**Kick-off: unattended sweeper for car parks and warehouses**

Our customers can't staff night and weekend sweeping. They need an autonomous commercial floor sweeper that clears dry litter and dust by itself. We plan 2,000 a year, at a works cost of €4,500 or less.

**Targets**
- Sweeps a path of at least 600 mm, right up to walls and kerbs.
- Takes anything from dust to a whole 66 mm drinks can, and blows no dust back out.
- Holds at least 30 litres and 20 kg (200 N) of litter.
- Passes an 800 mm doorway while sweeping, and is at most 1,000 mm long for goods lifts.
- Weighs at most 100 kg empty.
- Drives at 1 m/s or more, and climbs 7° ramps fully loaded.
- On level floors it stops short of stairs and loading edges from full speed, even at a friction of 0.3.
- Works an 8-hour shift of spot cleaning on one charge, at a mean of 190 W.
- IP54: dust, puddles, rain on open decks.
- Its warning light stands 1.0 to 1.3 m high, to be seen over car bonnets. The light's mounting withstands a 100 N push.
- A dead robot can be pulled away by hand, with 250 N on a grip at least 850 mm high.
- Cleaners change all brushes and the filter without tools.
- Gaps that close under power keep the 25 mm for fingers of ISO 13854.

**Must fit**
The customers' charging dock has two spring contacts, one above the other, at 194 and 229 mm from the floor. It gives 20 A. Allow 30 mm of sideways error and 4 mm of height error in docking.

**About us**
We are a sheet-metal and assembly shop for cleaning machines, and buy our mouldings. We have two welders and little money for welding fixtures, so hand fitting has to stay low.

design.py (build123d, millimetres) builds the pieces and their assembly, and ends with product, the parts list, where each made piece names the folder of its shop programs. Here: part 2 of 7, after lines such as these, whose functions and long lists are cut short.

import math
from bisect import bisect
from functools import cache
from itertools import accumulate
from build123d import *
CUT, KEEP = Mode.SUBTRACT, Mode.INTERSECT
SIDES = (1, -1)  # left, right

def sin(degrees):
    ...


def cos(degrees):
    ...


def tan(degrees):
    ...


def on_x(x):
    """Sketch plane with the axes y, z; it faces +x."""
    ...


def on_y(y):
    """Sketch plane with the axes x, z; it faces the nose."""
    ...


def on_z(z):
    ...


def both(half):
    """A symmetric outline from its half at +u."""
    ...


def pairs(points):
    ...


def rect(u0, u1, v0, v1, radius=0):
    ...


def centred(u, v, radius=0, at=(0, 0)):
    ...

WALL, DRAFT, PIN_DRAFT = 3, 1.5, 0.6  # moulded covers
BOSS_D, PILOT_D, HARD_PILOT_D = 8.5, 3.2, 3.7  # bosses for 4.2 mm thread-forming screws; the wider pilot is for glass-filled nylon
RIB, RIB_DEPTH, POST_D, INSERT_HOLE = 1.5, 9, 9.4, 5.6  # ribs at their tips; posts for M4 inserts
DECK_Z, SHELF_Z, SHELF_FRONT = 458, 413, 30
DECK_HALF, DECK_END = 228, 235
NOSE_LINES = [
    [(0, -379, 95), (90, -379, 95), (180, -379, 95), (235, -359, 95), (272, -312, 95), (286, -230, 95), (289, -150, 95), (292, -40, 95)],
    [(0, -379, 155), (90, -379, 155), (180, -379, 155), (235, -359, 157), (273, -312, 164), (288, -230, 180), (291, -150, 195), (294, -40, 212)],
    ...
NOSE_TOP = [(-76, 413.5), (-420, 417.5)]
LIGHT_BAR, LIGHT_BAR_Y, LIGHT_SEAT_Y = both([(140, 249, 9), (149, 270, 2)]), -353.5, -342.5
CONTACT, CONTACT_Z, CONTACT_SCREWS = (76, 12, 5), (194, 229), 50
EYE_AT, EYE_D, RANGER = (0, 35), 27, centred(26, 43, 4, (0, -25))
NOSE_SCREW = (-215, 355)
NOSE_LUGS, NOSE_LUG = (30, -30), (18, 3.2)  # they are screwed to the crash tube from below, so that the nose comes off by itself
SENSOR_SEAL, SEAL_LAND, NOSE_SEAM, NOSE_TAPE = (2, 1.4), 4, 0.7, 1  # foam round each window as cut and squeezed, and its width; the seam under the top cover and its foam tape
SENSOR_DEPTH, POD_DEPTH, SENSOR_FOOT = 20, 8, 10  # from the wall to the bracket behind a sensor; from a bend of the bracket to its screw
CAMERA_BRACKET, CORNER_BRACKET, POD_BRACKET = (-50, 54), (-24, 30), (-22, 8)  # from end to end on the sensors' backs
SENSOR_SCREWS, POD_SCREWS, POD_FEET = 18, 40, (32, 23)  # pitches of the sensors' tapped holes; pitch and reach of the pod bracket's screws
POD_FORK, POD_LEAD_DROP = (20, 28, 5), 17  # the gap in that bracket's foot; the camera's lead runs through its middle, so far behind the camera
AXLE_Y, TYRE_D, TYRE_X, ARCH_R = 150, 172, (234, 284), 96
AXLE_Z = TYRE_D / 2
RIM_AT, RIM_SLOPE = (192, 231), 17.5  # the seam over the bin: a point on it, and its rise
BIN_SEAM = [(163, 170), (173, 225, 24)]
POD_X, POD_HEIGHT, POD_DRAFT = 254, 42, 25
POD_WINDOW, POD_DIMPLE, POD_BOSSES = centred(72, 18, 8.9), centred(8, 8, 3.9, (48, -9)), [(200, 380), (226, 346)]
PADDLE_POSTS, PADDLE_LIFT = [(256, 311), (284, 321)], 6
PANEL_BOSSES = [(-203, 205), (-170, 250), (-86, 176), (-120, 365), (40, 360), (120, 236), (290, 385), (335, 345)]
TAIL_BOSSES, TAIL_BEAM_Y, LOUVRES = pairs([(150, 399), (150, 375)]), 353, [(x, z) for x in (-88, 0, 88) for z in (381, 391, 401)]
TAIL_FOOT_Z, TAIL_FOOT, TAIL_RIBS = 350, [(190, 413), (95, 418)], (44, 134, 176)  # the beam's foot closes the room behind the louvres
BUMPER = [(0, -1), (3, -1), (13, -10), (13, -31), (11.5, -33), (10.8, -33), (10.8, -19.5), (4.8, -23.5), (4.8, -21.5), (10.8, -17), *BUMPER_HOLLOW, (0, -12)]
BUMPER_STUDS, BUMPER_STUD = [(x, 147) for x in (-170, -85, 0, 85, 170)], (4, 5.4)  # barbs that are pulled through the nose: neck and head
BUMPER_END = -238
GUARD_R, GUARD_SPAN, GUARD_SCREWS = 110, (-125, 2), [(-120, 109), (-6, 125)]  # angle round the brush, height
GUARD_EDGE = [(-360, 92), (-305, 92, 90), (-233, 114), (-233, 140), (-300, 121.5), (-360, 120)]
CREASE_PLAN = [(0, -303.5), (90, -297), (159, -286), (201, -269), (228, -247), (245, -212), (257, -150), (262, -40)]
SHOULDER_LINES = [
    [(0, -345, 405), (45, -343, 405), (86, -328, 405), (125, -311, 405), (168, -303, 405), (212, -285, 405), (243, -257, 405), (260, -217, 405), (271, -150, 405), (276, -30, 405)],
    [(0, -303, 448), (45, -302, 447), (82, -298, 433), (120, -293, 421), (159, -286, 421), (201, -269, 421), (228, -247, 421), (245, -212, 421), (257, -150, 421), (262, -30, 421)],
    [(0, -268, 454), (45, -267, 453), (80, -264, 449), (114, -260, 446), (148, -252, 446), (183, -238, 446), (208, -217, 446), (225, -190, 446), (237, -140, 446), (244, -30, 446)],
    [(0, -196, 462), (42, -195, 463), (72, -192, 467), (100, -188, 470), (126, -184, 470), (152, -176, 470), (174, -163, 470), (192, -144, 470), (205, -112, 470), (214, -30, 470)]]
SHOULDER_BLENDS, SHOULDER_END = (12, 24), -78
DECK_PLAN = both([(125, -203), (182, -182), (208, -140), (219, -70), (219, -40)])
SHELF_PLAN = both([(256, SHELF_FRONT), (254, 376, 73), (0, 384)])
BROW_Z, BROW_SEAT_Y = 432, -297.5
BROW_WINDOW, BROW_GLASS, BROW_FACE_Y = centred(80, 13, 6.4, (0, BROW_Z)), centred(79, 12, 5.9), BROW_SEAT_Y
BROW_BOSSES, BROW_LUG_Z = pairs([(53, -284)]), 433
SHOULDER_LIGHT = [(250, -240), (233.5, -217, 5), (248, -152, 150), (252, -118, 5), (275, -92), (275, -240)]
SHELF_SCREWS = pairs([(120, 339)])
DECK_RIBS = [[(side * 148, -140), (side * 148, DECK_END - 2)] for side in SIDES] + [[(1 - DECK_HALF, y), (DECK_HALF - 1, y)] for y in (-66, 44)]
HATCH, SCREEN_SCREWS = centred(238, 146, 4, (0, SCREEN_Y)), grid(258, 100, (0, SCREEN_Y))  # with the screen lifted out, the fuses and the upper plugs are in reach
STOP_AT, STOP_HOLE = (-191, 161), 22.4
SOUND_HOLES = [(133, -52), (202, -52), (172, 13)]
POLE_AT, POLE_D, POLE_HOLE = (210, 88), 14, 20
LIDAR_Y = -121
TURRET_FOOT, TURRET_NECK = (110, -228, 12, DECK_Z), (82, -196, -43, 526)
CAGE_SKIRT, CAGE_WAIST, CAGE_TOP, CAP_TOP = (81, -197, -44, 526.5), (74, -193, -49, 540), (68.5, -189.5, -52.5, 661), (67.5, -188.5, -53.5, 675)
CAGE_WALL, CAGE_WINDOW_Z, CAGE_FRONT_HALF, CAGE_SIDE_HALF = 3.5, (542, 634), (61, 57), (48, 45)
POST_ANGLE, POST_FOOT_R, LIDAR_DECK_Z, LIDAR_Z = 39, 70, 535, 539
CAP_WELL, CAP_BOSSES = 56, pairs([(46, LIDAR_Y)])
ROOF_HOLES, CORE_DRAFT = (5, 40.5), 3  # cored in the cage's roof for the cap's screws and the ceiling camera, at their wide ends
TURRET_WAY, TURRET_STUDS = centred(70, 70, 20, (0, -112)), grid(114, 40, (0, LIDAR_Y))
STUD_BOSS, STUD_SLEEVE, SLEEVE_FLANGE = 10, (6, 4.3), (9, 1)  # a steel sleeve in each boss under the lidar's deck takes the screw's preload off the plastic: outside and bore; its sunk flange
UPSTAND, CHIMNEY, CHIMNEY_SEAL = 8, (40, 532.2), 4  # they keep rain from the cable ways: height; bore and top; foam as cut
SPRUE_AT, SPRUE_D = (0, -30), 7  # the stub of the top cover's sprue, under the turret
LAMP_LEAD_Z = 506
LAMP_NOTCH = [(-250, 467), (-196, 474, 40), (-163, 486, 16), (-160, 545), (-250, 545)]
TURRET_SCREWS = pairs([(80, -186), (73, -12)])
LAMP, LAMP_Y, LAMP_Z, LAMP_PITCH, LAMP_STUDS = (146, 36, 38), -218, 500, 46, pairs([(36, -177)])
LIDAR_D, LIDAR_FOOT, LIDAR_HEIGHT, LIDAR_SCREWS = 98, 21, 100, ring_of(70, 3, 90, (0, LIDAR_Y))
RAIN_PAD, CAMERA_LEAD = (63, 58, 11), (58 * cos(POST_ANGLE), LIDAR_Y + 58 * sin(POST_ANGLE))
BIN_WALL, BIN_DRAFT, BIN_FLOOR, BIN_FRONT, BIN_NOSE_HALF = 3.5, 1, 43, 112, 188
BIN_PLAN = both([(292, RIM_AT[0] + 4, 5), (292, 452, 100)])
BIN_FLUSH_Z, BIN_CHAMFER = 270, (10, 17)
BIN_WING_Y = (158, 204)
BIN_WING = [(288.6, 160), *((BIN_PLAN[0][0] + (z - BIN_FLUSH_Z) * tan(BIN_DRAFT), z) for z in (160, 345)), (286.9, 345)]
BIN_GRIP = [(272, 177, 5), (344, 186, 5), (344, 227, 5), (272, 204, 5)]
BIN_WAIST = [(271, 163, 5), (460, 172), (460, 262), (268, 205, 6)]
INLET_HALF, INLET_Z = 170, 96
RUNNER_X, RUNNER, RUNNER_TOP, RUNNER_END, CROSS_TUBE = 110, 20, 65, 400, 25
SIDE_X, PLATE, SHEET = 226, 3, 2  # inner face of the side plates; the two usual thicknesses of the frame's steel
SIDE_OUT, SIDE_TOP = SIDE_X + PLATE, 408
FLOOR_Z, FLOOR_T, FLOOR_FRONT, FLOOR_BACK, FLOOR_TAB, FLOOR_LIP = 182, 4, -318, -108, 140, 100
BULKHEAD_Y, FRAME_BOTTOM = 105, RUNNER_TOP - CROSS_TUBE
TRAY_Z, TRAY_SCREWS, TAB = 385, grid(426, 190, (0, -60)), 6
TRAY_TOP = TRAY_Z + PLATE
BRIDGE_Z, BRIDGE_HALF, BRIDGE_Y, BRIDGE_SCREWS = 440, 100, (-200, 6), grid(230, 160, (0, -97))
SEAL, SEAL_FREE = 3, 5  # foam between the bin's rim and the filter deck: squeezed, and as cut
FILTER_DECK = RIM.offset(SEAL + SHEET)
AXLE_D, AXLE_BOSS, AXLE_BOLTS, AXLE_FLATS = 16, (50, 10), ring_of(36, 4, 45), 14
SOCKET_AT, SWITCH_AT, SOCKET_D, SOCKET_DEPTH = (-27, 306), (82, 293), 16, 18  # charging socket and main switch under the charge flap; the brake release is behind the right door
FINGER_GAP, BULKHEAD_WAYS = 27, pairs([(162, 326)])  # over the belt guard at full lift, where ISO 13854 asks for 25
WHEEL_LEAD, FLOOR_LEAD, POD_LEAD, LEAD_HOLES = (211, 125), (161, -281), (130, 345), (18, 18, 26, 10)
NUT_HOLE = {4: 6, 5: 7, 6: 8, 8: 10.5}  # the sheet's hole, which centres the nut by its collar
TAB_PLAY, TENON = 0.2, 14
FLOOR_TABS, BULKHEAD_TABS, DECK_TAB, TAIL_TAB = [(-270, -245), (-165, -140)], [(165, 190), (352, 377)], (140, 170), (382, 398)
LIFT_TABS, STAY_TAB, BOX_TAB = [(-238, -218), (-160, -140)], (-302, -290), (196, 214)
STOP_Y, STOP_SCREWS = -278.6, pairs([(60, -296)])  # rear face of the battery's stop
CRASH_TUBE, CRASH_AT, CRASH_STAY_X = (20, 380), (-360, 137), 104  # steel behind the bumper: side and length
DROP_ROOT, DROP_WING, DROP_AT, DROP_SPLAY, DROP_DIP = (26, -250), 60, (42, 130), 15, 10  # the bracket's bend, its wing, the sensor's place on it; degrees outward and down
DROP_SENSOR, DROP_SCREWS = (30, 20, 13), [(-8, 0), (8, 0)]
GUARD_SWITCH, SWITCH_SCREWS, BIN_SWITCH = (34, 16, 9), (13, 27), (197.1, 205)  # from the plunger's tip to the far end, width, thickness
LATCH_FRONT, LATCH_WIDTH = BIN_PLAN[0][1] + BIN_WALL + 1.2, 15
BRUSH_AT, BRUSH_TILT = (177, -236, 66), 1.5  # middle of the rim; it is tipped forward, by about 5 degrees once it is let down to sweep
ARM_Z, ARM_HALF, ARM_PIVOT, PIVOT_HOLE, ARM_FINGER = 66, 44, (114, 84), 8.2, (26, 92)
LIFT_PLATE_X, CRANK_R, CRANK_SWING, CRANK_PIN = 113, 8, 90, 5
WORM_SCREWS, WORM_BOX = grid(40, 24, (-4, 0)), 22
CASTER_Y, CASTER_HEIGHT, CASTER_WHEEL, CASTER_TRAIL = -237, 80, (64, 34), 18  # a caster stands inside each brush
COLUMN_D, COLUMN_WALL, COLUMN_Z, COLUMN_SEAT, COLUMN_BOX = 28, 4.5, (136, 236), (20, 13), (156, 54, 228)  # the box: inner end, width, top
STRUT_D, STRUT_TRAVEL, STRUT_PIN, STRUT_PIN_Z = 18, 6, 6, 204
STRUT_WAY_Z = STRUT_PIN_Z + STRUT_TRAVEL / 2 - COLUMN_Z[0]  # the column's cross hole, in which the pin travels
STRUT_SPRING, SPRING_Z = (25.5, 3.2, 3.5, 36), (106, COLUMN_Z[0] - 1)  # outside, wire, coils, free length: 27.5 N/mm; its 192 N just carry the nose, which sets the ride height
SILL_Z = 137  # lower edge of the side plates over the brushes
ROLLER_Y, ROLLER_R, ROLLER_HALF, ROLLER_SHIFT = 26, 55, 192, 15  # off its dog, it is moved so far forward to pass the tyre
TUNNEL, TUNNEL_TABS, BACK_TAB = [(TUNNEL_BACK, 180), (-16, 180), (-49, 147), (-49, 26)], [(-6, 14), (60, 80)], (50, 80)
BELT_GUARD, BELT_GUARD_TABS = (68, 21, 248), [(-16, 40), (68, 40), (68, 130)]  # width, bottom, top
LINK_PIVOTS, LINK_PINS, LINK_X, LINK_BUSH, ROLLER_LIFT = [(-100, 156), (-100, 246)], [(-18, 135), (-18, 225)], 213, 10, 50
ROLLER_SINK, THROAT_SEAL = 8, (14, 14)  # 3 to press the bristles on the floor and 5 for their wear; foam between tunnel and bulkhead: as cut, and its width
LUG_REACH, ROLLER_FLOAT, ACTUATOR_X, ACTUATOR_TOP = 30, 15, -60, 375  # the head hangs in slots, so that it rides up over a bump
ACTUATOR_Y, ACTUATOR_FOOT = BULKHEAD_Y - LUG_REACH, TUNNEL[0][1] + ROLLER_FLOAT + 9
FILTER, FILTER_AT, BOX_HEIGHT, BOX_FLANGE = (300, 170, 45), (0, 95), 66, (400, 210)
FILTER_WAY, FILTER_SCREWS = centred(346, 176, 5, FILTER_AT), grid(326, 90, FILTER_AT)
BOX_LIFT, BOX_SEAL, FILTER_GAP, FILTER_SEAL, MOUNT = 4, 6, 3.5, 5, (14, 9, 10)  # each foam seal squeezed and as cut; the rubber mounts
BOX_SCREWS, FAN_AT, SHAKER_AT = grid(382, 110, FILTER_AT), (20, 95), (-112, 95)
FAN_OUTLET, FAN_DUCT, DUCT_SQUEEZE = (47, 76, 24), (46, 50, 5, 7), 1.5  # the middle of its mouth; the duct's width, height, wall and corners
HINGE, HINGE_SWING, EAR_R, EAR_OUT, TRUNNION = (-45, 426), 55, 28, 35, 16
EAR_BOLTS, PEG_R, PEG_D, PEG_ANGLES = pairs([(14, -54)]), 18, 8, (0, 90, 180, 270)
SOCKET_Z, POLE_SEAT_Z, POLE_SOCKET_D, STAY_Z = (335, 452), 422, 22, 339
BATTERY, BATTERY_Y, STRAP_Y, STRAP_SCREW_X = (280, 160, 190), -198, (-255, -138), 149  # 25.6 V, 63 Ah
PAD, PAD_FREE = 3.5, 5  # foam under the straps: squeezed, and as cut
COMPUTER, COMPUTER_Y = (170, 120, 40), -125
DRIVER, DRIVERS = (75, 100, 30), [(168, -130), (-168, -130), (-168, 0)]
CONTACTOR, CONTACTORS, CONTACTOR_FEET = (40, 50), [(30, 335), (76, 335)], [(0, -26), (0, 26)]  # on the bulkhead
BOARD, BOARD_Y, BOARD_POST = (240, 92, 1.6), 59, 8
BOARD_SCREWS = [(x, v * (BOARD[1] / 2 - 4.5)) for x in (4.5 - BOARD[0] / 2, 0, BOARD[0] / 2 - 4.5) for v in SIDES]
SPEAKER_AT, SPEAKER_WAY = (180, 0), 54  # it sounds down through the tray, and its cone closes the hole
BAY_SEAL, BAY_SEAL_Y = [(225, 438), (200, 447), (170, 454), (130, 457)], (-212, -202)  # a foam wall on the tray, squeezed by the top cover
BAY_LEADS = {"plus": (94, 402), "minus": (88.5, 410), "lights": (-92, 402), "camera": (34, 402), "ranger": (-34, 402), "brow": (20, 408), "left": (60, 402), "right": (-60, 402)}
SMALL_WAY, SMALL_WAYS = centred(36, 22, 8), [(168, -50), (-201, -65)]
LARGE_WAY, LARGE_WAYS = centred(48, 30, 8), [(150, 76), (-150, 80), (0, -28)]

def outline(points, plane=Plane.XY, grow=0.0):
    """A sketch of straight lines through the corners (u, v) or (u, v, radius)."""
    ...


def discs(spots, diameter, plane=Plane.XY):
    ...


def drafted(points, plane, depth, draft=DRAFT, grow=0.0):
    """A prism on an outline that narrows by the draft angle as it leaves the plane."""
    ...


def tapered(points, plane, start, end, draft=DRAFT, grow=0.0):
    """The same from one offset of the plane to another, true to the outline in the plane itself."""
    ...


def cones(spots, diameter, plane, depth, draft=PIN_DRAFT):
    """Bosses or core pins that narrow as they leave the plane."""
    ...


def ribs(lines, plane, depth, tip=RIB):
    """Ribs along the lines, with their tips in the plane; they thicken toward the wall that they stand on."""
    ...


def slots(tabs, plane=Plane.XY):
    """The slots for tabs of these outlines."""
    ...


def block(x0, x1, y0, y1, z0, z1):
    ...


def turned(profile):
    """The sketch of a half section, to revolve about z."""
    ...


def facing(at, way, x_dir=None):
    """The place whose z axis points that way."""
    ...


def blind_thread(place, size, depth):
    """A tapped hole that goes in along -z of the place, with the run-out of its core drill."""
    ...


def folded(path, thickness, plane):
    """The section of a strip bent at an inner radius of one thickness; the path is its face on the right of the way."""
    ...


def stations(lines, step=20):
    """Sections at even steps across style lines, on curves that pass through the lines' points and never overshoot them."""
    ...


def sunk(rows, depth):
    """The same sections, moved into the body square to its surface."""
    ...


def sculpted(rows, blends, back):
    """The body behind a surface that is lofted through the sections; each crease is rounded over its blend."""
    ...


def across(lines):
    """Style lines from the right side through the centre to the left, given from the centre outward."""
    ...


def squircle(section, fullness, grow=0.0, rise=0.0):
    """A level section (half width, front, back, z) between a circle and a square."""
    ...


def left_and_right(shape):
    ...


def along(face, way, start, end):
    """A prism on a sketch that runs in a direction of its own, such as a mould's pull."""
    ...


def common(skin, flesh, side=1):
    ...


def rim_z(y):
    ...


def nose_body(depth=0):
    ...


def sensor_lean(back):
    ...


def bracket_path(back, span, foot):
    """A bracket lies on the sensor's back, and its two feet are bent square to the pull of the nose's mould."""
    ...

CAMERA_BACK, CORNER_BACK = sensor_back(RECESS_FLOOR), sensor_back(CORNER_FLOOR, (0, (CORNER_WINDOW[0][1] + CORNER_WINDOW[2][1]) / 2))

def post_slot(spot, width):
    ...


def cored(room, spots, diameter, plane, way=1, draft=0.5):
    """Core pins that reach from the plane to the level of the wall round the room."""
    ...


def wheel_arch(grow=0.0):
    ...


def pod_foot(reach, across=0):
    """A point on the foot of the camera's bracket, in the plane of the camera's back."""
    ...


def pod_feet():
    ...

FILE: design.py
@cache
def dome(depth):
    """Brow, shoulders and deck of the top cover, so far under the surface."""
    lean = tan(3)
    plan = [[(x - out * x / 262, y + out * (1 - x / 262), z) for x, y in CREASE_PLAN] for z, out in ((395, -22 * lean), (475, 58 * lean))]
    rebate = [(DECK_HALF - depth, DECK_END - depth, 24 - depth), (DECK_HALF - depth, SHOULDER_END - depth), (330, SHOULDER_END - depth), (330, 420)]
    with BuildPart() as top:
        add(sculpted(sunk(stations(across(SHOULDER_LINES)), depth), SHOULDER_BLENDS, (0, 0, -90)))
        extrude(outline(DECK_PLAN, on_z(390)), 90)
        add(sculpted(sunk(stations(across(plan)), depth), (), (0, 400, 0)), mode=KEEP)
        add(block(-240, 240, -60, 300, 398, 480))
        add(block(-300, 300, -400, 300, 400, DECK_Z - depth), mode=KEEP)
        add(tapered(both(rebate), on_z(DECK_Z), 10, -70), mode=CUT)
    return top.part


def over_nose():
    (back, low), (front, high) = NOSE_TOP
    return along(outline([(back, low + NOSE_SEAM), (front, high + NOSE_SEAM), (front, 480), (back, 480)], on_x(0)), (1, 0, 0), -300, 300)


@cache
def top_mould():
    window = tapered(BROW_WINDOW, on_y(BROW_SEAT_Y), -0.5, 60, -DRAFT)
    with BuildPart() as skin:
        add(dome(0))
        add(block(-330, 330, -360, 430, 380, SHELF_Z))
        add(tapered(TURRET_WAY, on_z(DECK_Z), -1, UPSTAND, 1, WALL))
        add(cones([SPRUE_AT], SPRUE_D, on_z(DECK_Z - 1), UPSTAND + 1, 3))
        extrude(discs(SCREEN_SCREWS, 4, on_z(DECK_Z)), -7.5, mode=CUT)  # for the inserts
    with BuildPart() as flesh:
        add([over_nose(), block(-DECK_HALF - 2.5, DECK_HALF + 2.5, SHOULDER_END - 4, DECK_END, SHELF_Z - WALL, 480)])
        extrude(outline(SHELF_PLAN, on_z(SHELF_Z - WALL)), 70)
        add(dome(WALL), mode=CUT)
        add(ribs(DECK_RIBS, on_z(DECK_Z - WALL - RIB_DEPTH + 2), RIB_DEPTH))
        add(tapered(rect(-47, 47, BROW_SEAT_Y - 12, BROW_SEAT_Y), on_z(BROW_Z), 25, -11, 1))  # seat of the brow camera
        add(cones(TURRET_SCREWS, 10, on_z(DECK_Z), BRIDGE_Z - DECK_Z, 1) + cones(SCREEN_SCREWS, BOSS_D, on_z(DECK_Z), -10) + cones(BROW_BOSSES, BOSS_D + 0.4, on_z(DECK_Z), BROW_LUG_Z - DECK_Z))
        add([window, tapered(TURRET_WAY, on_z(DECK_Z), -WALL - 1, UPSTAND + 1, 1), *cored(dome(WALL), BROW_BOSSES, PILOT_D + 0.1, on_z(BROW_LUG_Z))], mode=CUT)
        add(cones(TURRET_SCREWS, 5, on_z(BRIDGE_Z), 20), mode=CUT)
        add(left_and_right(tapered(SHOULDER_LIGHT, on_z(425), -18, 20, 1)), mode=CUT)
        extrude(outline(HATCH, on_z(DECK_Z)), 4, both=True, mode=CUT)
        for spots, diameter in (([STOP_AT], STOP_HOLE), ([POLE_AT], POLE_HOLE), (SOUND_HOLES, 4)):
            extrude(discs(spots, diameter, on_z(DECK_Z)), 4, both=True, mode=CUT)
        extrude(discs(SHELF_SCREWS, 4.5, on_z(SHELF_Z)), 4, both=True, mode=CUT)
    return skin.part, flesh.part, window


def make_top_cover():
    return common(*top_mould()[:2])


@cache
def shoulder_light_mould():
    with BuildPart() as flesh:
        add(tapered(SHOULDER_LIGHT, on_z(425), -18, 20, -1, -0.25))
        add(over_nose(), mode=KEEP)
        add(dome(WALL), mode=CUT)
    return dome(0), flesh.part


def make_left_shoulder_light():
    return common(*shoulder_light_mould())


def make_right_shoulder_light():
    return common(*shoulder_light_mould(), -1)


def make_light_bar():
    """An opal lens, hollow from behind, with a flange that is bonded to its seat."""
    with BuildPart() as lens:
        add(drafted(LIGHT_BAR, on_y(LIGHT_SEAT_Y), LIGHT_SEAT_Y - LIGHT_BAR_Y, 1, 0.2))
        extrude(outline(LIGHT_BAR, on_y(LIGHT_SEAT_Y), 2.4), -2)
        add(drafted(LIGHT_BAR, on_y(LIGHT_SEAT_Y + 2), LIGHT_SEAT_Y - LIGHT_BAR_Y, 1, -1.8), mode=CUT)
    return lens.part


def bumper_rows():
    return [row for row in stations(across(NOSE_LINES)) if row[1].Y < BUMPER_END]


def round_nose(section):
    """A band of that section along the nose's ledge."""
    rows, sections = bumper_rows(), []
    for k, row in enumerate(rows):
        way = rows[min(k + 1, len(rows) - 1)][1] - rows[max(k - 1, 0)][1]
        out = Vector(way.Y, -way.X).normalized()
        lean = (row[1] - row[0]).dot(out) / (row[1].Z - row[0].Z)
        sections.append(Wire.make_polygon([row[1] + out * (u + v * lean) + Vector(0, 0, v) for u, v in section]))
    with BuildPart() as band:
        add(Solid.make_loft(sections))
    return band.part

def make_bumper():
    """A wall meets only its face, which presses the contact strip after 1.3 and then gives 6 more as the fin folds. The foot is bonded, and buttoned through the nose."""
    neck, head = BUMPER_STUD
    stud = Solid.revolve(turned([(0, -1), (neck / 2, -1), (neck / 2, WALL + 0.2), (head / 2, WALL + 0.2), (neck / 2 - 0.6, WALL + 3), (0, WALL + 3)]), 360, Axis.Z)
    with BuildPart() as bumper:
        add(round_nose(BUMPER))
        add([stud.moved(facing((x, NOSE_LINES[0][0][1], z), (0, 1, 0))) for x, z in BUMPER_STUDS])
    return bumper.part


def make_nose_seal():
    """Foam tape on the nose's upper edge; the top cover squeezes it."""
    (back, low), (front, high) = NOSE_TOP
    with BuildPart() as tape:
        extrude(outline([(back - 3, low + 0.04), (front, high), (front, high + NOSE_TAPE), (back - 3, low + 0.04 + NOSE_TAPE)], on_x(0)), 300, both=True)
        add(nose_body(0.4), mode=KEEP)
        add(nose_body(WALL), mode=CUT)
    return tape.part


def guard_screws(side=1):
    """Where each screw of a brush guard meets its outside; the plane faces outward."""
    planes = []
    for angle, z in GUARD_SCREWS:
        out, radius = Vector(side * cos(angle), sin(angle), 0), GUARD_R - (120 - z) * tan(1)
        planes.append(Plane(Vector(side * BRUSH_AT[0], BRUSH_AT[1], z) + out * radius, x_dir=(-out.Y, out.X, 0), z_dir=out))
    return planes


def guard_cone(radius, half=50):
    return Solid.make_cone(radius - half * tan(1), radius + half * tan(1), 2 * half, Plane((*BRUSH_AT[:2], 120 - half)))


@cache
def guard_mould():
    fan = [BRUSH_AT[:2], *((BRUSH_AT[0] + 150 * cos(a), BRUSH_AT[1] + 150 * sin(a)) for a in (GUARD_SPAN[0], -80, -40, GUARD_SPAN[1]))]
    with BuildPart() as flesh:
        extrude(outline(GUARD_EDGE, on_x(0)), 320)
        add(tapered(fan, on_z(110), -40, 60, -1), mode=KEEP)
        add(guard_cone(GUARD_R - WALL), mode=CUT)
    return guard_cone(GUARD_R), flesh.part


def make_left_guard():
    with BuildPart() as guard:
        add(common(*guard_mould()))
        extrude([discs([(0, 0)], 4.5, plane)[0] for plane in guard_screws()], 5, both=True, mode=CUT)
    return guard.part


def make_right_guard():
    with BuildPart() as guard:
        add(make_left_guard())
        mirror(about=Plane.YZ, mode=Mode.REPLACE)
    return guard.part


def turret_body(depth):
    (half, front, back, low), (top_half, top_front, top_back, high) = TURRET_FOOT, TURRET_NECK
    leans = [(a - b) / (high - low) for a, b in ((half, top_half), (top_front, front), (back, top_back))]
    sizes = lambda z: [lean * (z - low) + depth * math.hypot(1, lean) for lean in leans]
    section = lambda z: (half - sizes(z)[0], front + sizes(z)[1], back - sizes(z)[2], z)
    with BuildPart() as turret:
        add(Solid.make_loft([squircle(section(low - 8), 5.5), squircle(section(high - depth), 3)], ruled=True))
        extrude(outline(LAMP_NOTCH, on_x(0), depth), 130, both=True, mode=CUT)
        if not depth:
            add(cones(TURRET_STUDS, STUD_BOSS, on_z(high - 1), LIDAR_DECK_Z - high + 1, 1) + cones([(0, LIDAR_Y)], CHIMNEY[0] + 2 * WALL, on_z(high - 1), CHIMNEY[1] - high + 1, 1))
        add(cones(TURRET_SCREWS, 8.6 + 1.6 * depth, on_z(DECK_Z + WALL - depth), 50, -1), mode=CUT)
    return turret.part


def rain_face():
    (_, _, back, low), (_, _, top_back, high) = TURRET_FOOT, TURRET_NECK
    return Plane((0, (back + top_back) / 2, (low + high) / 2), x_dir=(-1, 0, 0), z_dir=(0, high - low, back - top_back))


@cache
def turret_mould():
    with BuildPart() as flesh:
        add(block(-150, 150, -260, 50, DECK_Z, 545))
        add(turret_body(WALL), mode=CUT)
        extrude(discs(TURRET_SCREWS, 4.5, on_z(DECK_Z)), 4, both=True, mode=CUT)
        extrude(discs([CAMERA_LEAD], LEAD_HOLES[3], on_z(TURRET_NECK[3])), 4, both=True, mode=CUT)
        add(cones(TURRET_STUDS, STUD_SLEEVE[0] + 0.4, on_z(TURRET_NECK[3] - 4), 16) + cones([(0, LIDAR_Y)], CHIMNEY[0], on_z(TURRET_NECK[3] - 4), 16), mode=CUT)
        add(cones(TURRET_STUDS, SLEEVE_FLANGE[0] + 0.4, on_z(TURRET_NECK[3] - WALL - 1), SLEEVE_FLANGE[1] + 1, DRAFT), mode=CUT)
        add(cones([(0, rain_face().origin.Y)], 16, on_z(DECK_Z + 15), 40, 2), mode=CUT)  # lead of the rain pad
    return turret_body(0), flesh.part


def lamp_lead():
    """The outside of the wall behind the lamp, where its lead goes in."""
    (y0, z0, _), (y1, z1) = LAMP_NOTCH[2:4]
    return Plane((0, y0 + (y1 - y0) * (LAMP_LEAD_Z - z0) / (z1 - z0), LAMP_LEAD_Z), x_dir=(1, 0, 0), z_dir=(0, z0 - z1, y1 - y0))


def make_turret_base():
    """Its top is closed but for a chimney: rain from the lidar's deck runs out under the cage's skirt."""
    with BuildPart() as base:
        add(common(*turret_mould()))
        extrude(discs([(0, 0)], LEAD_HOLES[3], lamp_lead()), 4, both=True, mode=CUT)  # drilled
    return base.part


def post_feet():
    return [(u * POST_FOOT_R * cos(POST_ANGLE), LIDAR_Y + v * POST_FOOT_R * sin(POST_ANGLE)) for u in SIDES for v in SIDES]


@cache
def cage_mould():
    """Skirt, four posts and a roof; a slide forms each window."""
    low, high = CAGE_WINDOW_Z
    skin = Solid.make_loft([squircle(CAGE_SKIRT, 3, 0.3, -8), squircle(CAGE_SKIRT, 3), squircle(CAGE_WAIST, 3), squircle(CAGE_TOP, 3)], ruled=True)
    room = Solid.make_loft([squircle(CAGE_SKIRT, 3, 0.5 - CAGE_WALL, -10), squircle(CAGE_SKIRT, 3, -CAGE_WALL, -1), squircle(CAGE_WAIST, 3, -CAGE_WALL, -1), squircle(CAGE_TOP, 3, -CAGE_WALL, -CAGE_WALL)], ruled=True)
    windows, posts = [], []
    for way, halves in (((1, 0, 0), CAGE_SIDE_HALF), ((-1, 0, 0), CAGE_SIDE_HALF), ((0, 1, 0), CAGE_FRONT_HALF), ((0, -1, 0), CAGE_FRONT_HALF)):
        plane = Plane((0, LIDAR_Y, 0), x_dir=(-way[1], way[0], 0), z_dir=way)
        windows.append(tapered(both([(halves[0], low, 7), (halves[1], high, 7)]), plane.offset(55), -16, 70, -1).cut(room))
    for x, y in post_feet():
        plane = Plane((x, y, LIDAR_Z), x_dir=(x, y - LIDAR_Y, 0), z_dir=(0, 0, 1))
        posts.append(drafted(rect(-4, 20, -3.2, 3.2, 1.5), plane, CAGE_TOP[3] - plane.origin.Z, -0.6))
    with BuildPart() as flesh:
        add(block(-100, 100, -220, -20, CAGE_SKIRT[3], 680))
        add([room.cut(*posts), *windows], mode=CUT)
        for diameter, spots in zip(ROOF_HOLES, (CAP_BOSSES, [(0, LIDAR_Y)])):
            add(cones(spots, diameter, on_z(CAGE_TOP[3] - 4), 8, CORE_DRAFT), mode=CUT)
    return skin, flesh.part, windows


def make_lidar_cage():
    with BuildPart() as cage:
        add(common(*cage_mould()[:2]))
        add([blind_thread(facing((*foot, LIDAR_Z), (0, 0, -1)), 3, 8) for foot in post_feet()], mode=CUT)
    return cage.part


@cache
def cap_mould():
    top, wall = CAP_TOP[3], 2.5
    with BuildPart() as skin:
        add(Solid.make_loft([squircle(CAGE_TOP, 3, 0.3, -5), squircle(CAP_TOP, 3, 0, -1.5), squircle(CAP_TOP, 3, -1.5)], ruled=True))
        add(cones([(0, LIDAR_Y)], CAP_WELL, on_z(top), -8, 40), mode=CUT)
    with BuildPart() as flesh:
        add(block(-100, 100, -220, -20, CAGE_TOP[3], 690))
        add(Solid.make_loft([squircle(CAGE_TOP, 3, 0.3 - wall, -6), squircle(CAP_TOP, 3, -wall, -wall)], ruled=True), mode=CUT)
        add(cones([(0, LIDAR_Y)], CAP_WELL + 2.6 * wall, on_z(top), -8 - wall, 40) + cones(CAP_BOSSES, BOSS_D, on_z(top), CAGE_TOP[3] - top))
        add(cones(CAP_BOSSES, PILOT_D + 0.1, on_z(CAGE_TOP[3]), top - wall - CAGE_TOP[3] + 0.4, 0.5), mode=CUT)
        extrude(discs([(0, LIDAR_Y)], 20.4, on_z(top)), -12, mode=CUT)
    return skin.part, flesh.part


def make_turret_cap():
    return common(*cap_mould())


def bin_body(depth):
    """The tub: a nose between the wheels, and a wide part behind them; two channels in its floor ride on the runners."""
    level = lambda plan, z, inset=0: outline(plan, on_z(z), (z - BIN_FLUSH_Z) * tan(BIN_DRAFT) - depth - inset).outer_wire()
    floor, rise = BIN_FLOOR + depth, BIN_FLOOR + BIN_CHAMFER[1] + depth / 4
    arch = [(AXLE_Y - 10, 0), (AXLE_Y + ARCH_R + 5, 0), (AXLE_Y + ARCH_R + 1, AXLE_Z + ARCH_R + 2, ARCH_R), (AXLE_Y - 10, AXLE_Z + ARCH_R + 2)]
    with BuildPart() as tub:
        add(Solid.make_loft([level(BIN_PLAN, floor, BIN_CHAMFER[0] - depth / 2), level(BIN_PLAN, rise), level(BIN_PLAN, 345)], ruled=True))
        extrude(outline(arch, on_x(0), depth), 310, both=True, mode=CUT)
        nose = rect(-BIN_NOSE_HALF, BIN_NOSE_HALF, BIN_FRONT - 1, 300, 8)
        add(Solid.make_loft([level(nose, floor), level(nose, 345)], ruled=True))
        ways = [rect(-200, 200, 90, BIN_FRONT + CROSS_TUBE - 2)] + [centred(RUNNER + 0.8, 2 * (RUNNER_END + 3 - 90), 3, (side * RUNNER_X, 90)) for side in SIDES]
        add([drafted(way, on_z(RUNNER_TOP + 0.2 + depth), -35, -2, depth) for way in ways], mode=CUT)
    return tub.part


def bin_side():
    """The inside of the bin's left wall."""
    return Plane((BIN_PLAN[0][0] - BIN_WALL, 0, BIN_FLUSH_Z), x_dir=(0, 1, 0), z_dir=(cos(BIN_DRAFT), 0, -sin(BIN_DRAFT))).shift_origin((BIN_PLAN[0][0] - BIN_WALL - BIN_FLUSH_Z * tan(BIN_DRAFT), 0, 0))


@cache
def bin_mould():
    side = bin_side()
    waist = tapered(BIN_WAIST, on_x(285), -75, 50, -DRAFT).cut(bin_body(1.3))
    window = tapered(BIN_GRIP, side, 0, 40, -DRAFT)
    with BuildPart() as skin:
        add(bin_body(0))
        add(left_and_right(waist), mode=CUT)
        add(left_and_right(along(outline(BIN_WING, on_y(BIN_WING_Y[0])), (0, 1, 0), 0, BIN_WING_Y[1] - BIN_WING_Y[0]).cut(wheel_arch(2))))
    with BuildPart() as flesh:
        extrude(outline([(90, 0), (480, 0), (480, rim_z(480)), (90, rim_z(90))], on_x(0)), 310, both=True)
        add(bin_body(BIN_WALL), mode=CUT)
        add([drafted(rect(-INLET_HALF, INLET_HALF, 95, 130), on_z(INLET_Z), RIM_AT[1] - INLET_Z, -2), *left_and_right(window)], mode=CUT)
        add(left_and_right(along(outline([(150, 150), *BIN_SEAM, (215, rim_z(215)), (215, 300), (150, 300)], on_x(284)), (1, 0, 0), 0, 20).cut(block(280, 310, BIN_PLAN[0][1] + 0.5, 300, 0, 400))), mode=CUT)
    return skin.part, flesh.part, waist, window


def make_bin():
    return common(*bin_mould()[:2])


def make_left_bin_grip():
    """A cup for the fingers, welded behind the window in the bin's wall."""
    side = bin_side()
    with BuildPart() as cup:
        add(drafted(BIN_GRIP, side, -28, 5, 2.5))
        extrude(outline(BIN_GRIP, side, 6), -2.5)
        add(drafted(BIN_GRIP, side, -25.5, 5), mode=CUT)
    return cup.part


def make_right_bin_grip():
    with BuildPart() as cup:
        add(make_left_bin_grip())
        mirror(about=Plane.YZ, mode=Mode.REPLACE)
    return cup.part


# ---------------------------------------------------------------- frame: welded steel
# In sheet, a hole of a screw's own diameter is tapped.

def deck_z(y):
    """The top of the sloping filter deck."""
    return rim_z(y) + (SEAL + SHEET) / cos(RIM_SLOPE)


def on_slope(plan):
    """A plan (x, y) as it lies in the slope of the bin's rim."""
    return [(p[0], (p[1] - RIM_AT[0]) / cos(RIM_SLOPE), *p[2:]) for p in plan]


def brush_place(side):
    return Pos(side * BRUSH_AT[0], *BRUSH_AT[1:]) * Rot(BRUSH_TILT, 0, 0)


def tilted(y, z):
    """Where a point of the brush head lies in the side view."""
    return tuple((brush_place(1) * Pos(0, y, z)).position)[1:]


def crank_axis():
    return tilted(ARM_FINGER[0], ARM_FINGER[1] - CRANK_PIN / 2)


def side_tabs():
    """The sections (y, z) of the tabs that enter a side plate."""
    under = lambda y: (y + SHEET * sin(RIM_SLOPE), deck_z(y) - SHEET * cos(RIM_SLOPE))
    return [*(rect(*tab, FLOOR_Z, FLOOR_Z + FLOOR_T) for tab in FLOOR_TABS), *(rect(BULKHEAD_Y, BULKHEAD_Y + PLATE, *tab) for tab in BULKHEAD_TABS),
            *(centred(TENON, TAB, 0, spot) for spot in [(POLE_AT[1], STAY_Z + TAB / 2), *((y, TRAY_Z - TAB / 2) for _, y in TRAY_SCREWS[:2])]),
            rect(TAIL_BEAM_Y - SHEET, TAIL_BEAM_Y + 1, *TAIL_TAB), [*((y, deck_z(y)) for y in DECK_TAB), *map(under, DECK_TAB[::-1])]]


def bin_switch_screws():
    return [(BIN_SWITCH[0] - reach, BIN_SWITCH[1]) for reach in SWITCH_SCREWS]


def make_side_plate():
    step, guard = RIM_AT[0] + 1, (ROLLER_Y - BELT_GUARD[0] / 2 - 6, ROLLER_Y + BELT_GUARD[0] / 2 + 6, BELT_GUARD[2] + ROLLER_LIFT + FINGER_GAP)
    edge = [(-290, SILL_Z, 5), (-290, 190), (-228, 250), (-228, 385), (-205, SIDE_TOP), (TAIL_BEAM_Y, SIDE_TOP), (TAIL_BEAM_Y, 372), (412, deck_z(412) + 8), (412, deck_z(412)), (step, deck_z(step)),
            (step, 70), (165, FRAME_BOTTOM), (BULKHEAD_Y - 3, FRAME_BOTTOM, 3), (BULKHEAD_Y - 3, 150, 10), (guard[1], 150, 5), (guard[1], guard[2], 8), (guard[0], guard[2], 8), (guard[0], 150, 5), (-70, 150), (-95, SILL_Z)]
    holes = {3: bin_switch_screws(), 4.5: PANEL_BOSSES, 5.3: POD_BOSSES, 6.6: [(AXLE_Y + u, AXLE_Z + v) for u, v in AXLE_BOLTS],
             NUT_HOLE[4]: [NOSE_SCREW], NUT_HOLE[6]: LINK_PIVOTS, NUT_HOLE[8]: [(HINGE[0] + u, HINGE[1] + v) for u, v in EAR_BOLTS],
             PIVOT_HOLE: [tilted(*ARM_PIVOT)], AXLE_D + 0.5: [(AXLE_Y, AXLE_Z)], SOCKET_D + 0.3: [SOCKET_AT, SWITCH_AT], LEAD_HOLES[2]: [POD_LEAD]}
    with BuildPart() as plate:
        extrude(outline(edge, on_x(0)), PLATE)
        for diameter, spots in holes.items():
            extrude(discs(spots, diameter, on_x(0)), PLATE, mode=CUT)
        extrude([outline(post_slot(spot, BOSS_D + 0.3), on_x(0)) for spot in PADDLE_POSTS] + slots(side_tabs(), on_x(0)), PLATE, mode=CUT)
    return plate.part


def box_tabs(side):
    return [rect(*sorted(side * x for x in BOX_TAB), y, y + PLATE) for y in (CASTER_Y - COLUMN_BOX[1] / 2, CASTER_Y + COLUMN_BOX[1] / 2 - PLATE)]


def floor_tabs():
    """The plans of the tabs that enter the floor."""
    return [*(rect(x, x + PLATE, *tab) for x in (LIFT_PLATE_X, -LIFT_PLATE_X - PLATE) for tab in LIFT_TABS), *(tab for side in SIDES for tab in box_tabs(side)),
            *(rect(side * CRASH_STAY_X - FLOOR_T / 2, side * CRASH_STAY_X + FLOOR_T / 2, *STAY_TAB) for side in SIDES), rect(-TENON / 2, TENON / 2, DROP_ROOT[1] - PLATE, DROP_ROOT[1])]


def make_floor():
    """The front floor. Its front flange points down, out of the battery's way; the rear one stands behind the battery."""
    section = folded([(FLOOR_FRONT + FLOOR_T, FLOOR_Z - 24), (FLOOR_FRONT + FLOOR_T, FLOOR_Z), (FLOOR_BACK, FLOOR_Z), (FLOOR_BACK, FLOOR_Z + 30)], FLOOR_T, on_x(0))
    holes = {COLUMN_D + 0.2: pairs([(BRUSH_AT[0], CASTER_Y)]), 56: pairs([(BRUSH_AT[0], -176)]), 4: pairs([(STRAP_SCREW_X, y) for y in STRAP_Y]), 5: STOP_SCREWS, LEAD_HOLES[1]: pairs([FLOOR_LEAD])}
    with BuildPart() as floor:
        extrude(section, FLOOR_TAB, both=True)
        add(left_and_right(block(FLOOR_LIP, FLOOR_TAB, FLOOR_FRONT, FLOOR_FRONT + 12, 100, 200)), mode=CUT)
        extrude(outline(both([(FLOOR_TAB + 30, FLOOR_FRONT + 12), (SIDE_X, -288), (SIDE_X, FLOOR_BACK - 14)]), on_z(FLOOR_Z)), FLOOR_T)
        extrude([outline(rect(-SIDE_OUT, SIDE_OUT, *tab), on_z(FLOOR_Z)) for tab in FLOOR_TABS], FLOOR_T)
        for diameter, spots in holes.items():
            extrude(discs(spots, diameter, on_z(FLOOR_Z)), FLOOR_T, mode=CUT)
        extrude(slots(floor_tabs(), on_z(FLOOR_Z)), FLOOR_T, mode=CUT)
    return floor.part


LUG_GAP, LUG_TENON = 6.5, 10


def lug_tabs(across):
    return [centred(PLATE, LUG_TENON, 0, (ACTUATOR_X + side * (LUG_GAP + PLATE / 2), across)) for side in SIDES]


def contactor_screws():
    return [(x + u, z + v) for x, z in CONTACTORS for u, v in CONTACTOR_FEET]


def make_bulkhead():
    with BuildPart() as wall:
        extrude(outline(rect(-SIDE_X, SIDE_X, FRAME_BOTTOM, TRAY_Z), on_y(BULKHEAD_Y)), -PLATE)
        extrude([outline(rect(-SIDE_OUT, SIDE_OUT, *tab), on_y(BULKHEAD_Y)) for tab in BULKHEAD_TABS], -PLATE)
        extrude(slots(lug_tabs(ACTUATOR_TOP), on_y(BULKHEAD_Y)) + discs(contactor_screws(), 4, on_y(BULKHEAD_Y)), -PLATE, mode=CUT)
        extrude(outline(rect(2 - INLET_HALF, INLET_HALF - 2, INLET_Z + 2, TUNNEL[0][1], 8), on_y(BULKHEAD_Y)), -PLATE, mode=CUT)
        extrude([on_y(BULKHEAD_Y) * Pos(*spot) * outline(LARGE_WAY) for spot in BULKHEAD_WAYS], -PLATE, mode=CUT)
    return wall.part


def deck_plan(front, half, lip=0):
    return on_slope(both([(half, front), (half, RIM_AT[0] + 3.5), (286 + lip * 0.6, RIM_AT[0] + 3.5), (286 + lip, 445 + lip * 1.2, 99)]))


def make_filter_deck():
    """It roofs the bin, carries the filter box and guides the latch bolt; built flat, its top at z = 0."""
    front = BULKHEAD_Y + PLATE + (SEAL + SHEET) * sin(RIM_SLOPE)
    with BuildPart() as deck:
        extrude(outline(deck_plan(front, SIDE_X)), -SHEET)
        extrude(outline(on_slope(rect(-SIDE_OUT, SIDE_OUT, *(y + (SEAL + SHEET) * sin(RIM_SLOPE) for y in DECK_TAB)))), -SHEET)
        extrude(outline(FILTER_WAY), -SHEET, mode=CUT)
        extrude(outline(on_slope(rect(SIDE_X - PLATE - 0.8, SIDE_X + 1, LATCH_FRONT + 0.3, LATCH_FRONT + LATCH_WIDTH + 1.9))), -SHEET, mode=CUT)  # for the latch bolt
        extrude(discs(BOX_SCREWS, NUT_HOLE[4]) + discs(on_slope(pairs([WHEEL_LEAD])), LEAD_HOLES[0]), -SHEET, mode=CUT)
    return deck.part


def make_deck_seal():
    """It lies on the bin's rim and wipes the inside of its walls; at the inlet, the inlet seal closes the round."""
    inner = on_slope(both([(178, 124, 5), (178, LATCH_FRONT - 0.8), (272, LATCH_FRONT - 0.8), (272, 432, 84)]))
    with BuildPart() as seal:
        extrude(outline(deck_plan(BIN_FRONT - 1, BIN_NOSE_HALF + 4, 5)), -SEAL_FREE)
        extrude(outline(inner), -SEAL_FREE, mode=CUT)
    return seal.part


def make_inlet_seal():
    with BuildPart() as seal:
        extrude(outline(both([(INLET_HALF + 12, INLET_Z - 12, 5), (INLET_HALF + 12, 203, 2), (INLET_HALF, 203, 2), (INLET_HALF, INLET_Z, 5)]), on_y(0)), -8)
    return seal.part


def make_throat_seal():
    """A ring of soft foam on the bulkhead. It lies on the flat of the tunnel's back at every lift, and no edge ever crosses it. Its face has a slip film."""
    way = rect(-INLET_HALF - 1, INLET_HALF + 1, INLET_Z + 1, TUNNEL[0][1] + ROLLER_LIFT + 1, 3)
    with BuildPart() as seal:
        extrude(outline(way, on_y(0), THROAT_SEAL[1]), THROAT_SEAL[0])
        extrude(outline(way, on_y(0)), THROAT_SEAL[0], mode=CUT)
    return seal.part


def box_tube(width, height, wall, length, radius=0):
    """A length of rectangular tube along z."""
    with BuildPart() as tube:
        extrude(outline(centred(width, height, radius)), length)
        extrude(outline(centred(width - 2 * wall, height - 2 * wall, max(radius - wall, 0))), length, mode=CUT)
    return tube.part


def round_tube(diameter, bore, length):
    with BuildPart() as tube:
        revolve(turned([(bore / 2, 0), (diameter / 2, 0), (diameter / 2, length), (bore / 2, length)]))
    return tube.part


def make_cross_tube():
    return box_tube(CROSS_TUBE, CROSS_TUBE, SHEET, 2 * SIDE_X, 3)


def make_runner():
    return box_tube(RUNNER, RUNNER, SHEET, RUNNER_END - BULKHEAD_Y - PLATE - CROSS_TUBE, 3)


def fan_mouth():
    return FILTER_DECK.from_local_coords((FAN_AT[0] + FAN_OUTLET[0], FAN_AT[1] + FAN_OUTLET[1], BOX_LIFT + BOX_HEIGHT + FAN_OUTLET[2]))


def make_tail_beam():
    """The fan blows through its web into the room behind it, which opens only to the louvres and the flanks."""
    top, mouth, (width, height, wall, _) = SHELF_Z - WALL, fan_mouth(), FAN_DUCT
    with BuildPart() as beam:
        extrude(folded([(TAIL_FOOT[-1][1], TAIL_FOOT_Z), (TAIL_BEAM_Y, TAIL_FOOT_Z), (TAIL_BEAM_Y, top), (TAIL_BEAM_Y - 26, top)], SHEET, on_x(0)), SIDE_X, both=True)
        extrude(outline(both([(SIDE_X, 300), (SIDE_X, 400), *TAIL_FOOT])), top, mode=KEEP)
        extrude(outline(rect(-SIDE_OUT, SIDE_OUT, *TAIL_TAB), on_y(TAIL_BEAM_Y)), SHEET)
        extrude(discs(TAIL_BOSSES, 4.5, on_y(TAIL_BEAM_Y)) + [outline(centred(width - 2 * wall, height - 2 * wall - 2, 3, (mouth.X, mouth.Z + 1)), on_y(TAIL_BEAM_Y))], SHEET, mode=CUT)
        extrude(discs(SHELF_SCREWS, NUT_HOLE[4], on_z(top)), -SHEET, mode=CUT)
    return beam.part


def duct_length():
    return round(TAIL_BEAM_Y - SHEET - fan_mouth().Y + DUCT_SQUEEZE, 1)

def make_fan_duct():
    """A length of sponge profile between the tail beam and the fan's mouth, which floats with the filter box."""
    with BuildPart() as duct:
        add(box_tube(*FAN_DUCT[:3], 2 * duct_length(), FAN_DUCT[3]))
        split(bisect_by=Plane((0, 0, duct_length()), z_dir=(0, -sin(RIM_SLOPE), cos(RIM_SLOPE))), keep=Keep.BOTTOM)
    return duct.part


def make_bay_seal():
    """It shuts the front of the electronics' bay; the nose's leads are pulled through it."""
    with BuildPart() as seal:
        extrude(outline(both([(BAY_SEAL[0][0], TRAY_TOP), *BAY_SEAL]), on_y(0)), BAY_SEAL_Y[1] - BAY_SEAL_Y[0])
        extrude(discs(BAY_LEADS.values(), 5, on_y(0)), BAY_SEAL_Y[1] - BAY_SEAL_Y[0], mode=CUT)
    return seal.part


def make_tray_tab():
    with BuildPart() as tab:
        extrude(outline([(-9, -12, 5), (SIDE_X - TRAY_SCREWS[0][0], -12), (SIDE_X - TRAY_SCREWS[0][0], 12), (-9, 12, 5)]), -TAB)
        extrude(outline(rect(0, SIDE_OUT - TRAY_SCREWS[0][0], -TENON / 2, TENON / 2)), -TAB)
        extrude(discs([(0, 0)], 5), -TAB, mode=CUT)
    return tab.part


def make_pole_stay():
    """It holds the lower end of the pole's socket in the corner of side plate and bulkhead."""
    with BuildPart() as stay:
        extrude(outline([(-18, BULKHEAD_Y - POLE_AT[1]), (-18, -19, 12), (SIDE_X - POLE_AT[0], -19), (SIDE_X - POLE_AT[0], BULKHEAD_Y - POLE_AT[1])]), TAB)
        extrude(outline(rect(0, SIDE_OUT - POLE_AT[0], -TENON / 2, TENON / 2)), TAB)
        extrude(discs([(0, 0)], POLE_SOCKET_D + 0.3), TAB, mode=CUT)
    return stay.part


def make_column_box():
    """With the floor it is a closed section, which takes a caster's knocks to the side plate in torsion. It is drawn at the left."""
    (end, width, top), low = COLUMN_BOX, FLOOR_Z + FLOOR_T
    with BuildPart() as box:
        extrude(folded([(CASTER_Y + width / 2, low), (CASTER_Y + width / 2, top), (CASTER_Y - width / 2, top), (CASTER_Y - width / 2, low)], PLATE, on_x(end)), SIDE_X - end, dir=(1, 0, 0))
        extrude([outline(tab, on_z(FLOOR_Z)) for tab in box_tabs(1)], FLOOR_T)
        extrude(discs([(BRUSH_AT[0], CASTER_Y)], COLUMN_D + 0.2, on_z(top)), -PLATE, mode=CUT)
    return box.part


def make_battery_stop():
    """An angle that is screwed to the floor in front of the battery."""
    with BuildPart() as angle:
        extrude(folded([(STOP_SCREWS[0][1] - 9, 0), (STOP_Y, 0), (STOP_Y, 22)], PLATE, on_x(0)), STOP_SCREWS[0][0] + 12, both=True)
        extrude(discs(STOP_SCREWS, 5.5), PLATE, mode=CUT)
    return angle.part


def eye(reach, tenon, slot):
    with BuildPart() as lug:
        extrude(outline([(-8, -reach), (8, -reach), (8, 9, 7), (-8, 9, 7)]), PLATE)
        extrude(outline(rect(-LUG_TENON / 2, LUG_TENON / 2, -reach - tenon, 0)), PLATE)
        extrude(outline(rect(-3.1, 3.1, -3.1 - slot, 3.1, 3.09)) if slot else discs([(0, 0)], 6.2), PLATE, mode=CUT)
    return lug.part


def make_lug():
    """An eye on the bulkhead for the roller's actuator."""
    return eye(LUG_REACH, PLATE, 0)


def make_slotted_lug():
    """The roller head hangs on the actuator's bolt by the top of this slot."""
    return eye(ACTUATOR_FOOT - TUNNEL[0][1], SHEET, ROLLER_FLOAT)


def make_crash_tube():
    with BuildPart() as tube:
        add(box_tube(CRASH_TUBE[0], CRASH_TUBE[0], SHEET, CRASH_TUBE[1], 3))
        extrude(discs([(0, CRASH_TUBE[1] / 2 + x) for x in NOSE_LUGS], NUT_HOLE[5], on_y(0)), CRASH_TUBE[0], both=True, mode=CUT)
    return tube.part


def make_crash_stay():
    y, (low, high) = CRASH_AT[0] + CRASH_TUBE[0] / 2, (CRASH_AT[1] - side * CRASH_TUBE[0] / 2 for side in SIDES)
    with BuildPart() as stay:
        extrude(outline([(y, low), (y + 14, low, 10), (STAY_TAB[1] + 4, FLOOR_Z - 14, 10), (STAY_TAB[1] + 4, FLOOR_Z), (FLOOR_FRONT + 8, FLOOR_Z), (y, high)], on_x(-FLOOR_T / 2)), FLOOR_T)
        extrude(outline(rect(*STAY_TAB, FLOOR_Z, FLOOR_Z + FLOOR_T), on_x(-FLOOR_T / 2)), FLOOR_T)
    return stay.part


def drop_wing(side, reach):
    return side * (DROP_ROOT[0] + reach * sin(DROP_SPLAY)), DROP_ROOT[1] - reach * cos(DROP_SPLAY)


def drop_seat(side):
    """Where a drop sensor lies on its wing of the bracket; x is its line of sight."""
    sight = (side * sin(DROP_SPLAY) * cos(DROP_DIP), -cos(DROP_SPLAY) * cos(DROP_DIP), -sin(DROP_DIP))
    return Plane((*drop_wing(side, DROP_AT[0]), DROP_AT[1]), x_dir=sight, z_dir=(side * cos(DROP_SPLAY), sin(DROP_SPLAY), 0))


def make_drop_bracket():
    low = DROP_AT[1] - 18
    with BuildPart() as bracket:
        extrude(folded([drop_wing(1, DROP_WING), drop_wing(1, 0), drop_wing(-1, 0), drop_wing(-1, DROP_WING)], PLATE, on_z(low)), FLOOR_Z - low)
        extrude(outline(floor_tabs()[-1], on_z(FLOOR_Z)), FLOOR_T)
        for side in SIDES:
            extrude(discs(DROP_SCREWS, 3, drop_seat(side)), -PLATE, mode=CUT)
    return bracket.part


def make_lift_plate():
    """It hangs under the floor, with the worm gearmotor and the inner end of a brush arm's pin."""
    y, z = crank_axis()
    with BuildPart() as plate:
        extrude(outline([(y - 34, FLOOR_Z), (y - 34, z - 20, 6), (-112, z - 20, 6), (-112, FLOOR_Z - 5), (FLOOR_BACK - 10, FLOOR_Z)], on_x(0)), PLATE)
        extrude([outline(rect(*tab, FLOOR_Z, FLOOR_Z + FLOOR_T), on_x(0)) for tab in LIFT_TABS], PLATE)
        for diameter, spots in ((3, [(y + u, z + v) for u, v in WORM_SCREWS]), (29, [(y, z)]), (PIVOT_HOLE, [tilted(*ARM_PIVOT)])):
            extrude(discs(spots, diameter, on_x(0)), PLATE, mode=CUT)
    return plate.part


def hanger(top, reach):
    """A strap behind a screw of a brush guard: z points out through its hole, y up."""
    face = -WALL - 0.35
    with BuildPart() as strap:
        extrude(folded([(top, face - reach), (top, face), (-8, face)], PLATE, on_x(0)), 7, both=True)
        extrude(discs([(0, 0)], NUT_HOLE[4], on_z(face)), -PLATE, mode=CUT)
    return strap.part


def make_inner_hanger():
    return hanger(FLOOR_Z - GUARD_SCREWS[0][1], 46)


def make_outer_hanger():
    return hanger(SILL_Z - GUARD_SCREWS[1][1], 59)


def make_column():
    """Both ends are reamed for a plain bearing; the strut's pin travels in its cross hole."""
    with BuildPart() as column:
        add(reamed_tube(COLUMN_D, COLUMN_WALL, COLUMN_SEAT, COLUMN_Z[1] - COLUMN_Z[0]))
        extrude(discs([(0, STRUT_WAY_Z)], STRUT_PIN + STRUT_TRAVEL, on_x(0)), COLUMN_D, both=True, mode=CUT)
    return column.part


STRUT_TOP, STRUT_R, STRUT_CENTRE = COLUMN_Z[1] + 3, STRUT_D / 2 - 0.02, 4
STRUT = [(6, CASTER_HEIGHT), (11, CASTER_HEIGHT, 0.5), (11, SPRING_Z[0] - 3), (STRUT_SPRING[0] / 2, SPRING_Z[0] - 3), (STRUT_SPRING[0] / 2, SPRING_Z[0]), (STRUT_R, SPRING_Z[0]), (STRUT_R, STRUT_TOP, 1),
         (STRUT_CENTRE / 2, STRUT_TOP), (0, STRUT_TOP - STRUT_CENTRE / 2), (0, CASTER_HEIGHT + 31 + 5.1 * tan(31)), (5.1, CASTER_HEIGHT + 31), (5.1, CASTER_HEIGHT + 25), (6, CASTER_HEIGHT + 25)]  # M12 for the caster's stem


def make_caster_strut():
    """It bends at 2.4 kN on the axle, before the welded frame does, and is changed by driving out its pin."""
    with BuildPart() as strut:
        revolve(turned(STRUT))
        extrude(discs([(0, STRUT_PIN_Z)], STRUT_PIN, on_x(0)), STRUT_D, both=True, mode=CUT)
    return strut.part


def make_strut_spring():
    return round_tube(STRUT_SPRING[0], STRUT_SPRING[0] - 2 * STRUT_SPRING[1], SPRING_Z[1] - SPRING_Z[0])


AXLE_PILOT, AXLE_SLOT = AXLE_FLATS - 0.5, (AXLE_D + 0.05, AXLE_FLATS + 0.05, 2)
AXLE_HUB = [(AXLE_PILOT / 2, 0), (AXLE_BOSS[0] / 2, 0, 0.5), (AXLE_BOSS[0] / 2, AXLE_BOSS[1], 0.5), (AXLE_PILOT / 2, AXLE_BOSS[1])]


def make_axle_hub():
    """Its broached slot takes the torque from the two flats of a hub motor's shaft; the shaft's nut draws the shoulder, the side plate and the hub together."""
    with BuildPart() as hub:
        revolve(turned(AXLE_HUB))
        extrude([outline(centred(*AXLE_SLOT)), *discs(AXLE_BOLTS, 6)], AXLE_BOSS[1], mode=CUT)
    return hub.part


def driver_screws():
    return [(x + u, y + v) for x, y in DRIVERS for u, v in ((0, DRIVER[1] / 2 + 5), (0, -DRIVER[1] / 2 - 5))]


def computer_screws():
    return [(side * 60, COMPUTER_Y + side * (COMPUTER[1] / 2 + 6)) for side in SIDES]


def make_tray():
    holes = {5.5: TRAY_SCREWS, NUT_HOLE[4]: BRIDGE_SCREWS, 3: [*driver_screws(), *computer_screws(), *((x, BOARD_Y + y) for x, y in BOARD_SCREWS)], POLE_SOCKET_D + 0.2: [POLE_AT], SPEAKER_WAY: [SPEAKER_AT]}
    with BuildPart() as tray:
        extrude(outline(both([(SIDE_X - 0.5, BAY_SEAL_Y[0], 3), (SIDE_X - 0.5, BULKHEAD_Y + PLATE, 3)])), PLATE)
        for diameter, spots in holes.items():
            extrude(discs(spots, diameter), PLATE, mode=CUT)
        extrude([Pos(*spot) * outline(way) for way, spots in ((SMALL_WAY, SMALL_WAYS), (LARGE_WAY, LARGE_WAYS)) for spot in spots], PLATE, mode=CUT)
    return tray.part


def hat(half, low, high, foot, thickness, y):
    """The section of a strip that is bent over something, with a foot at each side; half and high are inside it."""
    return folded([(-foot, low), (-half, low), (-half, high), (half, high), (half, low), (foot, low)], thickness, on_y(y))


def make_turret_bridge():
    with BuildPart() as bridge:
        extrude(hat(BRIDGE_HALF - SHEET, TRAY_TOP, BRIDGE_Z - SHEET, BRIDGE_SCREWS[0][0] + 9, SHEET, BRIDGE_Y[0]), BRIDGE_Y[0] - BRIDGE_Y[1])
        extrude(discs(BRIDGE_SCREWS, 4.5, on_z(TRAY_TOP)), SHEET, mode=CUT)
        extrude(discs(TURRET_SCREWS, NUT_HOLE[4], on_z(BRIDGE_Z)) + [outline(TURRET_WAY, on_z(BRIDGE_Z))], -SHEET, mode=CUT)
    return bridge.part


def make_battery_strap():
    with BuildPart() as strap:
        extrude(hat(BATTERY[0] / 2 + 0.5, 0, BATTERY[2] + PAD, STRAP_SCREW_X + 6.5, SHEET, 0), 12, both=True)
        extrude(discs(pairs([(STRAP_SCREW_X, 0)]), 4.5), SHEET, mode=CUT)
    return strap.part


def make_battery_pad():
    with BuildPart() as pad:
        extrude(outline(centred(BATTERY[0] - 16, 24, 2)), -PAD_FREE)
    return pad.part


def make_lidar_deck():
    holes = {3.4: post_feet(), 4: TURRET_STUDS, 4.5: LIDAR_SCREWS + LAMP_STUDS, 22: [(0, LIDAR_Y)], LEAD_HOLES[3]: [CAMERA_LEAD]}
    half, front, back, _ = CAGE_WAIST
    with BuildPart() as deck:
        extrude(outline(both([(36, front + 7.5, 30), (57.5, front + 18.5, 10), (half - 5, LIDAR_Y - 22, 40), (half - 5, LIDAR_Y + 22, 40), (57.5, back - 18.5, 10), (36, back - 7.5, 30)])), LIDAR_Z - LIDAR_DECK_Z)
        for diameter, spots in holes.items():
            extrude(discs(spots, diameter), LIDAR_Z - LIDAR_DECK_Z, mode=CUT)
    return deck.part


def make_dock_contact():
    with BuildPart() as strip:
        extrude(outline(centred(*CONTACT[:2])), CONTACT[2])
    return strip.part


def camera_screws():
    return pairs([(SENSOR_SCREWS / 2, v) for v in (EYE_AT[1] + 0.5, (RANGER[0][1] + RANGER[2][1]) / 2)])


def corner_screws():
    return [(0, side * SENSOR_SCREWS / 2) for side in SIDES]


def sensor_bracket(back, span, width, screws):
    path = bracket_path(back, span, SENSOR_FOOT + 5)
    with BuildPart() as bracket:
        extrude(folded(path, SHEET, on_x(0)), width / 2, both=True)
        extrude(discs(screws, 3.4), -SHEET, mode=CUT)
        for foot in bracket_path(back, span, SENSOR_FOOT)[::3]:
            extrude(discs([(0, 0)], 4.5, Plane((0, *foot), z_dir=(0, -sin(sensor_lean(back)), cos(sensor_lean(back))))), -SHEET, mode=CUT)
    return bracket.part


def make_camera_bracket():
    """It carries the nose's camera and ranger."""
    return sensor_bracket(CAMERA_BACK, CAMERA_BRACKET, SENSOR_SCREWS + 10, camera_screws())


def make_corner_bracket():
    return sensor_bracket(CORNER_BACK, CORNER_BRACKET, 14, corner_screws())


def make_pod_bracket():
    """The camera's lead passes through its back and its forked foot."""
    foot = lambda spot: Plane(spot, x_dir=(1, 0, 0), z_dir=(0, cos(POD_DRAFT), sin(POD_DRAFT)))
    with BuildPart() as bracket:
        extrude(folded([(POD_BRACKET[1], 0), (POD_BRACKET[0], 0), pod_foot(POD_FEET[1] + 7)[1:]], SHEET, on_x(0)), POD_SCREWS / 2 + 5, both=True)
        extrude(discs(pairs([(POD_SCREWS / 2, 0)]), 3.4) + discs([(0, 0)], 8), -SHEET, mode=CUT)
        extrude([discs([(0, 0)], 4.5, foot(spot))[0] for spot in pod_feet()] + [outline(centred(*POD_FORK), foot(pod_foot(POD_FEET[1])))], SHEET, mode=CUT)
    return bracket.part
